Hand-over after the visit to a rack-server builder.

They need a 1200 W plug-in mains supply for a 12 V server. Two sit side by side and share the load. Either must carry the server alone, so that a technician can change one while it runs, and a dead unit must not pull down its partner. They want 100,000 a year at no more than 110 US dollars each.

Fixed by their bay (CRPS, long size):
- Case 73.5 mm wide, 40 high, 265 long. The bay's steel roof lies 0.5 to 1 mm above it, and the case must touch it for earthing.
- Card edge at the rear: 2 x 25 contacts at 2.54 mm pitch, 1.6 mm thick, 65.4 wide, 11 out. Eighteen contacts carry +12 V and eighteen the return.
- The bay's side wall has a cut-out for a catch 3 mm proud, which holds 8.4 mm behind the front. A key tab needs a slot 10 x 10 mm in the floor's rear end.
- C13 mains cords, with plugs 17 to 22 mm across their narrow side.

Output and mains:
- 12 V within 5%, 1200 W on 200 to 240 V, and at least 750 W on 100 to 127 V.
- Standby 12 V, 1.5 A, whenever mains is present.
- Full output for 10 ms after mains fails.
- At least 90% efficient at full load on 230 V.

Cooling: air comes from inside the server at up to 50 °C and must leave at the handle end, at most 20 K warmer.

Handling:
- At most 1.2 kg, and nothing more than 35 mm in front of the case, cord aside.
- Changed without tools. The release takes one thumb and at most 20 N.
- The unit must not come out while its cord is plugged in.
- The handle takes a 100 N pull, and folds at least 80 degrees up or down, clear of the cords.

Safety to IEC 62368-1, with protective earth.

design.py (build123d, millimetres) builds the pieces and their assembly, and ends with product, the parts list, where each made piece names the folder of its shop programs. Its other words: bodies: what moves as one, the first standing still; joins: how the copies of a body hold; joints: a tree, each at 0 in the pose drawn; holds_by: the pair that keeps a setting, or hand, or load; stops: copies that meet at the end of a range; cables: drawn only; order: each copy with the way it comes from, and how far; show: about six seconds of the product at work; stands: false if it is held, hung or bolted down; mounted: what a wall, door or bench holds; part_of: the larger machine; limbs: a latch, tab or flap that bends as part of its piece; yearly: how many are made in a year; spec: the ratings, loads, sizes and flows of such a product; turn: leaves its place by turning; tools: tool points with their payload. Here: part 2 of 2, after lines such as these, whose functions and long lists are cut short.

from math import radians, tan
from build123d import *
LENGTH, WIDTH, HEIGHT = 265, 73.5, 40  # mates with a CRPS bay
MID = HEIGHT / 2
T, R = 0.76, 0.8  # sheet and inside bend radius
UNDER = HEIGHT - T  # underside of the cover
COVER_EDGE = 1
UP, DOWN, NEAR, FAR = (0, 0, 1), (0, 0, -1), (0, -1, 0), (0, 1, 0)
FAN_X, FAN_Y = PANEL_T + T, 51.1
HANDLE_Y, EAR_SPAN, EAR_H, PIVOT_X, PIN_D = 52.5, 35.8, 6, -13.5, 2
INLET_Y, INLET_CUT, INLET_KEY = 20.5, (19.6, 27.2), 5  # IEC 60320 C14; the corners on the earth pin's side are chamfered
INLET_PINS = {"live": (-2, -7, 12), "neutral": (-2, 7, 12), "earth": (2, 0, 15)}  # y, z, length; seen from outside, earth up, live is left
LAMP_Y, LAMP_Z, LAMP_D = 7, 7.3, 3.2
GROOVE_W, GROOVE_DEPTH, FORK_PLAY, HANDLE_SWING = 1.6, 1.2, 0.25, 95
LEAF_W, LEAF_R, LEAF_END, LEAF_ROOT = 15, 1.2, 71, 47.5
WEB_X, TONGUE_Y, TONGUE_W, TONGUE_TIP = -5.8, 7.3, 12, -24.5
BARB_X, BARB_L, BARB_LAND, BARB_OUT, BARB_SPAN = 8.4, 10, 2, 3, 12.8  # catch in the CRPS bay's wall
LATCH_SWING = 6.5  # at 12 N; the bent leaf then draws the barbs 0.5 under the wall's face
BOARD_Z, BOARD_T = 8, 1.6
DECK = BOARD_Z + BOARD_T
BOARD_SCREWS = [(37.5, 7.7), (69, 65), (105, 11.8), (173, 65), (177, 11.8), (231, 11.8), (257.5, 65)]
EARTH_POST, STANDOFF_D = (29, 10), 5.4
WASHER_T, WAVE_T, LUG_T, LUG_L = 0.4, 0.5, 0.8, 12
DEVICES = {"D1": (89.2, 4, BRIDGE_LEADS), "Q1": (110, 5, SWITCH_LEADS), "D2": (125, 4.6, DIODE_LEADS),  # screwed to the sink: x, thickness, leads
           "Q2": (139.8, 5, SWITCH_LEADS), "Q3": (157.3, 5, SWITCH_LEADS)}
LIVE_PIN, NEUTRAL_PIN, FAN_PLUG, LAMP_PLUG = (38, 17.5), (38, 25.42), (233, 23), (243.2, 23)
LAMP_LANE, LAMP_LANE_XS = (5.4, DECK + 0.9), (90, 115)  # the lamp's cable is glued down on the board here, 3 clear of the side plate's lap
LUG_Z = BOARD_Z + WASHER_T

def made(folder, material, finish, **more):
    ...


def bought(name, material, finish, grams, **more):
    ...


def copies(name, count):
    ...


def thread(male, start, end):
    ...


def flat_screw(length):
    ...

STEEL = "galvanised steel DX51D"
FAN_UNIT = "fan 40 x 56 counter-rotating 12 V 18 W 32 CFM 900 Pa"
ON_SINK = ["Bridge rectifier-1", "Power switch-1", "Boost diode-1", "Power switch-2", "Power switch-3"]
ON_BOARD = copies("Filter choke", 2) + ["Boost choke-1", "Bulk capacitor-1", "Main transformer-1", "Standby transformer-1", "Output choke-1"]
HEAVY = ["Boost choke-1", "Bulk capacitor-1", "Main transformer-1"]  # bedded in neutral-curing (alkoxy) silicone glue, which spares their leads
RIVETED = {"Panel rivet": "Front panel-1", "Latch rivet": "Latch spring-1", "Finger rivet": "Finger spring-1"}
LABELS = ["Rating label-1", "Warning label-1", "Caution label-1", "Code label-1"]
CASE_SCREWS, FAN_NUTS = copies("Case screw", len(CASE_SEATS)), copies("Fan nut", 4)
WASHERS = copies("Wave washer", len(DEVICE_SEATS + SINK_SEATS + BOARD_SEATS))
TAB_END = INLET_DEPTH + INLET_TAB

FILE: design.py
LIVE_TAB, NEUTRAL_TAB, EARTH_TAB = ([TAB_END, INLET_Y + y, MID + z] for y, z, _ in INLET_PINS.values())
AHEAD, BACK = [1, 0, 0], [-1, 0, 0]


def cable(d, colour, *through):
    return {"d": d, "finish": f"{colour} plastic", "through": [["case", list(point), list(way)] for point, way in through]}


def put(names, way, travel):
    return {"put": names if isinstance(names, list) else [names], "from": list(way), "travel": travel}

product = {
    "name": "1200 W redundant server power supply",
    "yearly": 100000,
    "part_of": "rack server",
    "stands": False, "mounted": ["Base-1"],  # the server's bay holds the case
    "pieces": {
        "Base": made("base", STEEL, "zinc steel"),
        "Side plate": made("side_plate", STEEL, "zinc steel"),
        "Front panel": made("front_panel", STEEL, "zinc steel"),
        "Cover": made("cover", STEEL, "zinc steel"),
        "Finger spring": made("finger_spring", "stainless spring steel 301", "stainless steel", flexible=True),
        "Latch spring": made("latch_spring", "stainless steel 420", "stainless steel"),
        "Latch grip": made("latch_grip", "PC-ABS V0", "#12917a plastic"),
        "Handle": made("handle", "PA6-GF30 V0", "black plastic"),
        "Fan guard": made("fan_guard", STEEL, "zinc steel"),
        "Rating label": made("rating_label", "PET", "#ece6d2 plastic"),
        "Warning label": made("warning_label", "PET", "#f2c418 plastic"),
        "Caution label": made("caution_label", "PET", "#f2c418 plastic"),
        "Code label": made("code_label", "PET", "#dcd8d8 plastic"),
        "Upper liner": made("upper_liner", "PC V0", "black plastic", flexible=True),
        "Lower liner": made("lower_liner", "PC V0", "black plastic", flexible=True),
        # both pads are heat-conducting silicone on glass cloth, which bears the screws' load
        "Insulating pad": made("insulating_pad", "silicone", "grey rubber"),
        "Thermal pad": made("thermal_pad", "silicone", "grey rubber"),
        "Primary heat sink": made("primary_sink", "aluminium 6063-T6", "aluminium"),
        "Rectifier heat sink": made("rectifier_sink", "aluminium 6063-T6", "aluminium"),
        "Main board": made("main_board", "FR4", "#b8962e plastic"),
        "Control board": made("control_board", "FR4", "green plastic"),
        "Fan": bought(FAN_UNIT, "PBT-GF30 V0", "black plastic", 70),
        "Front rotor": bought(FAN_UNIT, "PBT-GF30 V0", "black plastic", 15),
        "Rear rotor": bought(FAN_UNIT, "PBT-GF30 V0", "black plastic", 15),
        "Inlet": bought("IEC 60320 C14 snap-in inlet 250 V 10 A", "PA6-GF30 V0", "black plastic", 9),
        "Status lamp": bought("green and amber LED 3 mm in a snap-in holder, 2 V 10 mA, with leads", "PC V0", "green plastic", 1),
        "Pin header": bought("right-angle pin header 1 x 16, 2 mm pitch", "brass C260", "black plastic", 1),
        "Bridge rectifier": bought("bridge rectifier GBU 600 V 15 A, 10 W", "copper", "black plastic", 4),
        "Boost diode": bought("SiC diode TO-220F 650 V 10 A, 4 W", "copper", "black plastic", 2),
        "Power switch": bought("superjunction MOSFET TO-247 600 V 70 mOhm, 6 W", "copper", "black plastic", 6),
        "Filter choke": bought("common-mode ring choke 2 x 2 mH 12 A, 22 x 13, 1.5 W", "copper", "copper", 20),
        "Boost choke": bought("PFC ring choke 400 uH 12 A, 28 x 15, 7 W", "copper", "copper", 55),
        "Bulk capacitor": bought("electrolytic capacitor 680 uF 450 V 105 C, 30 x 55, ripple 2.4 A at 105 C and 4 A at 65 C", "aluminium 1050-H14", "black plastic", 58),
        "Main transformer": bought("LLC transformer on a low core PQI35/23, 16:1:1, 60 uH, wound in sections for 8.5 uH of leakage, 12 W loss", "copper", "#d9b21c plastic", 100),
        "Standby transformer": bought("flyback transformer EF20 12 V 2 A, 1 W loss", "copper", "#d9b21c plastic", 16),
        "Output choke": bought("one-turn ferrite choke 80 nH 130 A, 13 x 13 x 14, 1 W", "copper", "dark grey plastic", 14),
        "Earth lug": bought("ring terminal M3 for 1.5 mm2", "copper", "tin", 1),
        "Toothed washer": bought("toothed lock washer DIN 6797 A 3.2", "spring steel", "zinc steel", 0.05),
        "Standoff": bought("self-clinching standoff for thin sheet, M3 x 8, barrel 5.4", "mild steel S235", "zinc steel", 1,
                           threads=thread(False, (0, 0, BOARD_Z), (0, 0, 0))),
        "Spring pin": bought("spring pin ISO 8752 2 x 5", "spring steel", "blackened steel", 0.1),
        "Panel rivet": bought("countersunk tubular rivet 3 x 4", "cold-heading steel C10C", "zinc steel", 0.08, set=True),
        "Latch rivet": bought("countersunk tubular rivet 3 x 3", "cold-heading steel C10C", "zinc steel", 0.07, set=True),
        "Finger rivet": bought("countersunk tubular rivet 3 x 2.5", "cold-heading steel C10C", "zinc steel", 0.06, set=True),
        "Case screw": flat_screw(3),
        "Panel screw": flat_screw(4),
        "Fan screw": {"bought": "ISO7045 M3x12"},
        "Fan nut": {"bought": "ISO10511 M3"},
        "Wave washer": {"bought": "DIN137 M3"},
        "Board screw": {"bought": "ISO7045 M3x6"},
        "Earth screw": {"bought": "ISO7045 M3x6"},
        "Sink screw": {"bought": "ISO7045 M3x6"},
        "Device screw": {"bought": "ISO7045 M3x10"},
    },
    "bodies": {"case": ["Base-1"], "handle": ["Handle-1"], "front rotor": ["Front rotor-1"], "rear rotor": ["Rear rotor-1"]},

    "joins": [
        *[[name, "Base-1", "press"] for name in copies("Standoff", len(BOARD_SCREWS) + 1)],  # clinched
        *[[name, "Front panel-1", "press"] for name in copies("Spring pin", 2)],  # the steel ear keeps the pin, and the handle turns stiffly on it
        *[[name, "Cover-1", "glue"] for name in LABELS + ["Upper liner-1"]],
        *[[name, "Main board-1", "solder"] for name in ON_SINK + ON_BOARD + ["Pin header-1"]],
        *[[name, held, "stake"] for rivet, held in RIVETED.items() for name in copies(rivet, 2)],  # the hollow end is rolled over
        ["Pin header-1", "Control board-1", "solder"],
        ["Lower liner-1", "Base-1", "glue"],
        *[[name, "Main board-1", "glue"] for name in HEAVY],
        ["Latch grip-1", "Latch spring-1", "overmould"],
        ["Inlet-1", "Front panel-1", "snap"],
        ["Status lamp-1", "Front panel-1", "snap"],
    ],
    "joints": [
        {"name": "handle", "type": "hinge", "on": "case", "moves": "handle", "at": [PIVOT_X, HANDLE_Y, MID], "axis": [0, 1, 0],
         "range": [-HANDLE_SWING, HANDLE_SWING], "holds_by": ["Spring pin-1", "Handle-1"]},
        *[{"name": rotor, "type": "hinge", "on": "case", "moves": rotor, "at": [FAN_X, FAN_Y, MID], "axis": AHEAD} for rotor in ("front rotor", "rear rotor")],
    ],
    "limbs": [{"name": "latch", "of": "Latch spring-1", "box": [[TONGUE_TIP - 1, -BARB_OUT - 1, 0], [LEAF_ROOT, 2 * TONGUE_Y, HEIGHT]],
               "at": [LEAF_ROOT, 1.5 * T, MID], "axis": [0, 0, -1], "range": [0, LATCH_SWING], "with": ["Latch grip-1"]}],
    "stops": [{"joint": "latch", "at": LATCH_SWING, "between": ["latch", "Front panel-1"]},
              *[{"joint": "handle", "at": angle, "between": ["Handle-1", "Front panel-1"]} for angle in (-HANDLE_SWING, HANDLE_SWING)]],
    # The inlet comes with its three wires soldered on and sleeved: live and neutral end in a locking plug, earth in the lug.
    # The fan's four wires and the lamp's three end in plugs; they lie in mains-rated sleeves along the near wall, tacked with the same neutral-curing glue.
    "cables": [
        cable(2.6, "brown", (LIVE_TAB, AHEAD), ((30.5, 16.5, 22), UP), ((34.5, 17, 28), AHEAD), ((*LIVE_PIN, DECK + 11), DOWN)),
        cable(2.6, "blue", (NEUTRAL_TAB, AHEAD), ((33, 24, 32), AHEAD), ((*NEUTRAL_PIN, DECK + 11), DOWN)),
        cable(2.6, "yellow green", (EARTH_TAB, AHEAD), ((EARTH_POST[0] + 0.5, 27, 15), DOWN), ((EARTH_POST[0], EARTH_POST[1] + LUG_L, LUG_Z + 2), NEAR)),
        cable(3, "black", ((48, FAN_Y - 14.2, MID + 14.2), NEAR), ((70, 3.8, 35), AHEAD), ((226, 3.8, 35), AHEAD), ((233, 15, 30), FAR), ((*FAN_PLUG, DECK + 6), DOWN)),
        cable(1.6, "black", ((9, LAMP_Y, LAMP_Z), AHEAD), ((30, 2.6, 11), AHEAD), ((72, 2.6, 11), AHEAD), *[((x, *LAMP_LANE), AHEAD) for x in LAMP_LANE_XS],
              ((180, 2.5, 11), AHEAD), ((225, 2.4, 18), AHEAD), ((*LAMP_PLUG, DECK + 6), DOWN)),
    ],

    "order": [
        {"put": ["Base-1"]},
        put(copies("Standoff", len(BOARD_SCREWS) + 1), DOWN, 12),  # clinched while the anvil can bear on bare steel
        put("Lower liner-1", UP, 45),  # the film is bowed in under the ledge
        {"group": "power stage", "steps": [
            {"put": ["Primary heat sink-1"]}, put("Insulating pad-1", NEAR, 10), put(ON_SINK, NEAR, 15),
            put(WASHERS[:5], NEAR, 20), put(copies("Device screw", len(DEVICES)), NEAR, 20)]},
        {"group": "control", "steps": [{"put": ["Control board-1"]}, put("Pin header-1", NEAR, 10)]},
        {"group": "board", "steps": [
            {"put": ["Main board-1"]}, put("@power stage", UP, 35), put(copies("Thermal pad", 2), UP, 10), put(copies("Rectifier heat sink", 2), UP, 30),
            put(WASHERS[5:9], DOWN, 12), put(copies("Sink screw", 4), DOWN, 12), put("@control", UP, 35), put(ON_BOARD, UP, 35)]},
        {"put": ["@board"], "path": [[0, 0, 4], [240, 0, 0]]},
        {"put": WASHERS[9:], "path": [[0, 0, 20], [0, 1, 0], [0, 0, 25]]}, put(copies("Board screw", len(BOARD_SCREWS)), UP, 45),
        {"group": "latch", "steps": [{"put": ["Latch spring-1"]}, put("Latch grip-1", BACK, 25)]},
        {"group": "panel", "steps": [
            {"put": ["Front panel-1"]}, {"put": ["Fan guard-1"], "path": [[3, 0, 0], [0, 0, 45]]},
            {"put": ["Fan-1", "Front rotor-1", "Rear rotor-1"], "path": [[0, -2.3, 0], [0, 0, 45]]},
            put(FAN_NUTS[:2], UP, 15), put(FAN_NUTS[2:], DOWN, 15), put(copies("Fan screw", 4), BACK, 30),
            put("Handle-1", BACK, 20), put("Spring pin-2", FAR, 10), put("Spring pin-1", NEAR, 10)]},
        {"group": "front", "steps": [
            {"put": ["Side plate-1"]}, put("@latch", FAR, 15), put(copies("Latch rivet", 2), NEAR, 10),
            put("@panel", FAR, 30), put(copies("Panel rivet", 2), NEAR, 10), put("Status lamp-1", BACK, 15), put("Inlet-1", BACK, 55)]},
        {"put": ["@front"], "path": [[0, 0, 1.1], [-115, 0, 0]]},
        put("Panel screw-1", DOWN, 10), put("Panel screw-2", FAR, 10), put(CASE_SCREWS[0], NEAR, 10),
        put("Toothed washer-1", UP, 40), put("Earth lug-1", UP, 40), put("Earth screw-1", UP, 45),  # through the slot in the ledge; then the plugs
        {"group": "lid", "steps": [
            {"put": ["Cover-1"]}, put("Finger spring-1", DOWN, 15), put(copies("Finger rivet", 2), UP, 10), put("Upper liner-1", DOWN, 35)]},
        {"put": ["@lid"], "turn": {"at": [0, COVER_EDGE, UNDER], "axis": AHEAD, "angle": 2}, "path": [[0, 1.9, 0], [0, 0, 35]]},
        put(CASE_SCREWS[1:4], UP, 10), put(CASE_SCREWS[4:] + ["Panel screw-3"], FAR, 10),
        *[put(name, UP, 5) for name in LABELS],
    ],
    "show": [
        {"light": True, "seconds": 0.5},
        {"move": {"front rotor": -1440, "rear rotor": 1440}, "seconds": 2, "steady": True},  # both blow toward the handle
        {"move": {"handle": 90}, "seconds": 1},
        {"move": {"handle": 0}, "seconds": 1},
        {"move": {"latch": LATCH_SWING}, "seconds": 0.8},
        {"move": {"latch": 0}, "seconds": 0.7},
    ],
    "spec": {
        "mates": [["Base-1", "CRPS"], ["Inlet-1", "C14"], ["Front panel-1", "fan 40 seat"]],
        "swap": {"pull": BACK, "grip": "Handle-1", "release": "latch", "tools": False},
        "air": {"in": AHEAD, "watts": 100, "rise": 15},
        "volts": 230, "watts": 1200, "grams": 1000,
        "loads": [{"on": "Handle-1", "newtons": 100, "way": BACK}],
    },
}
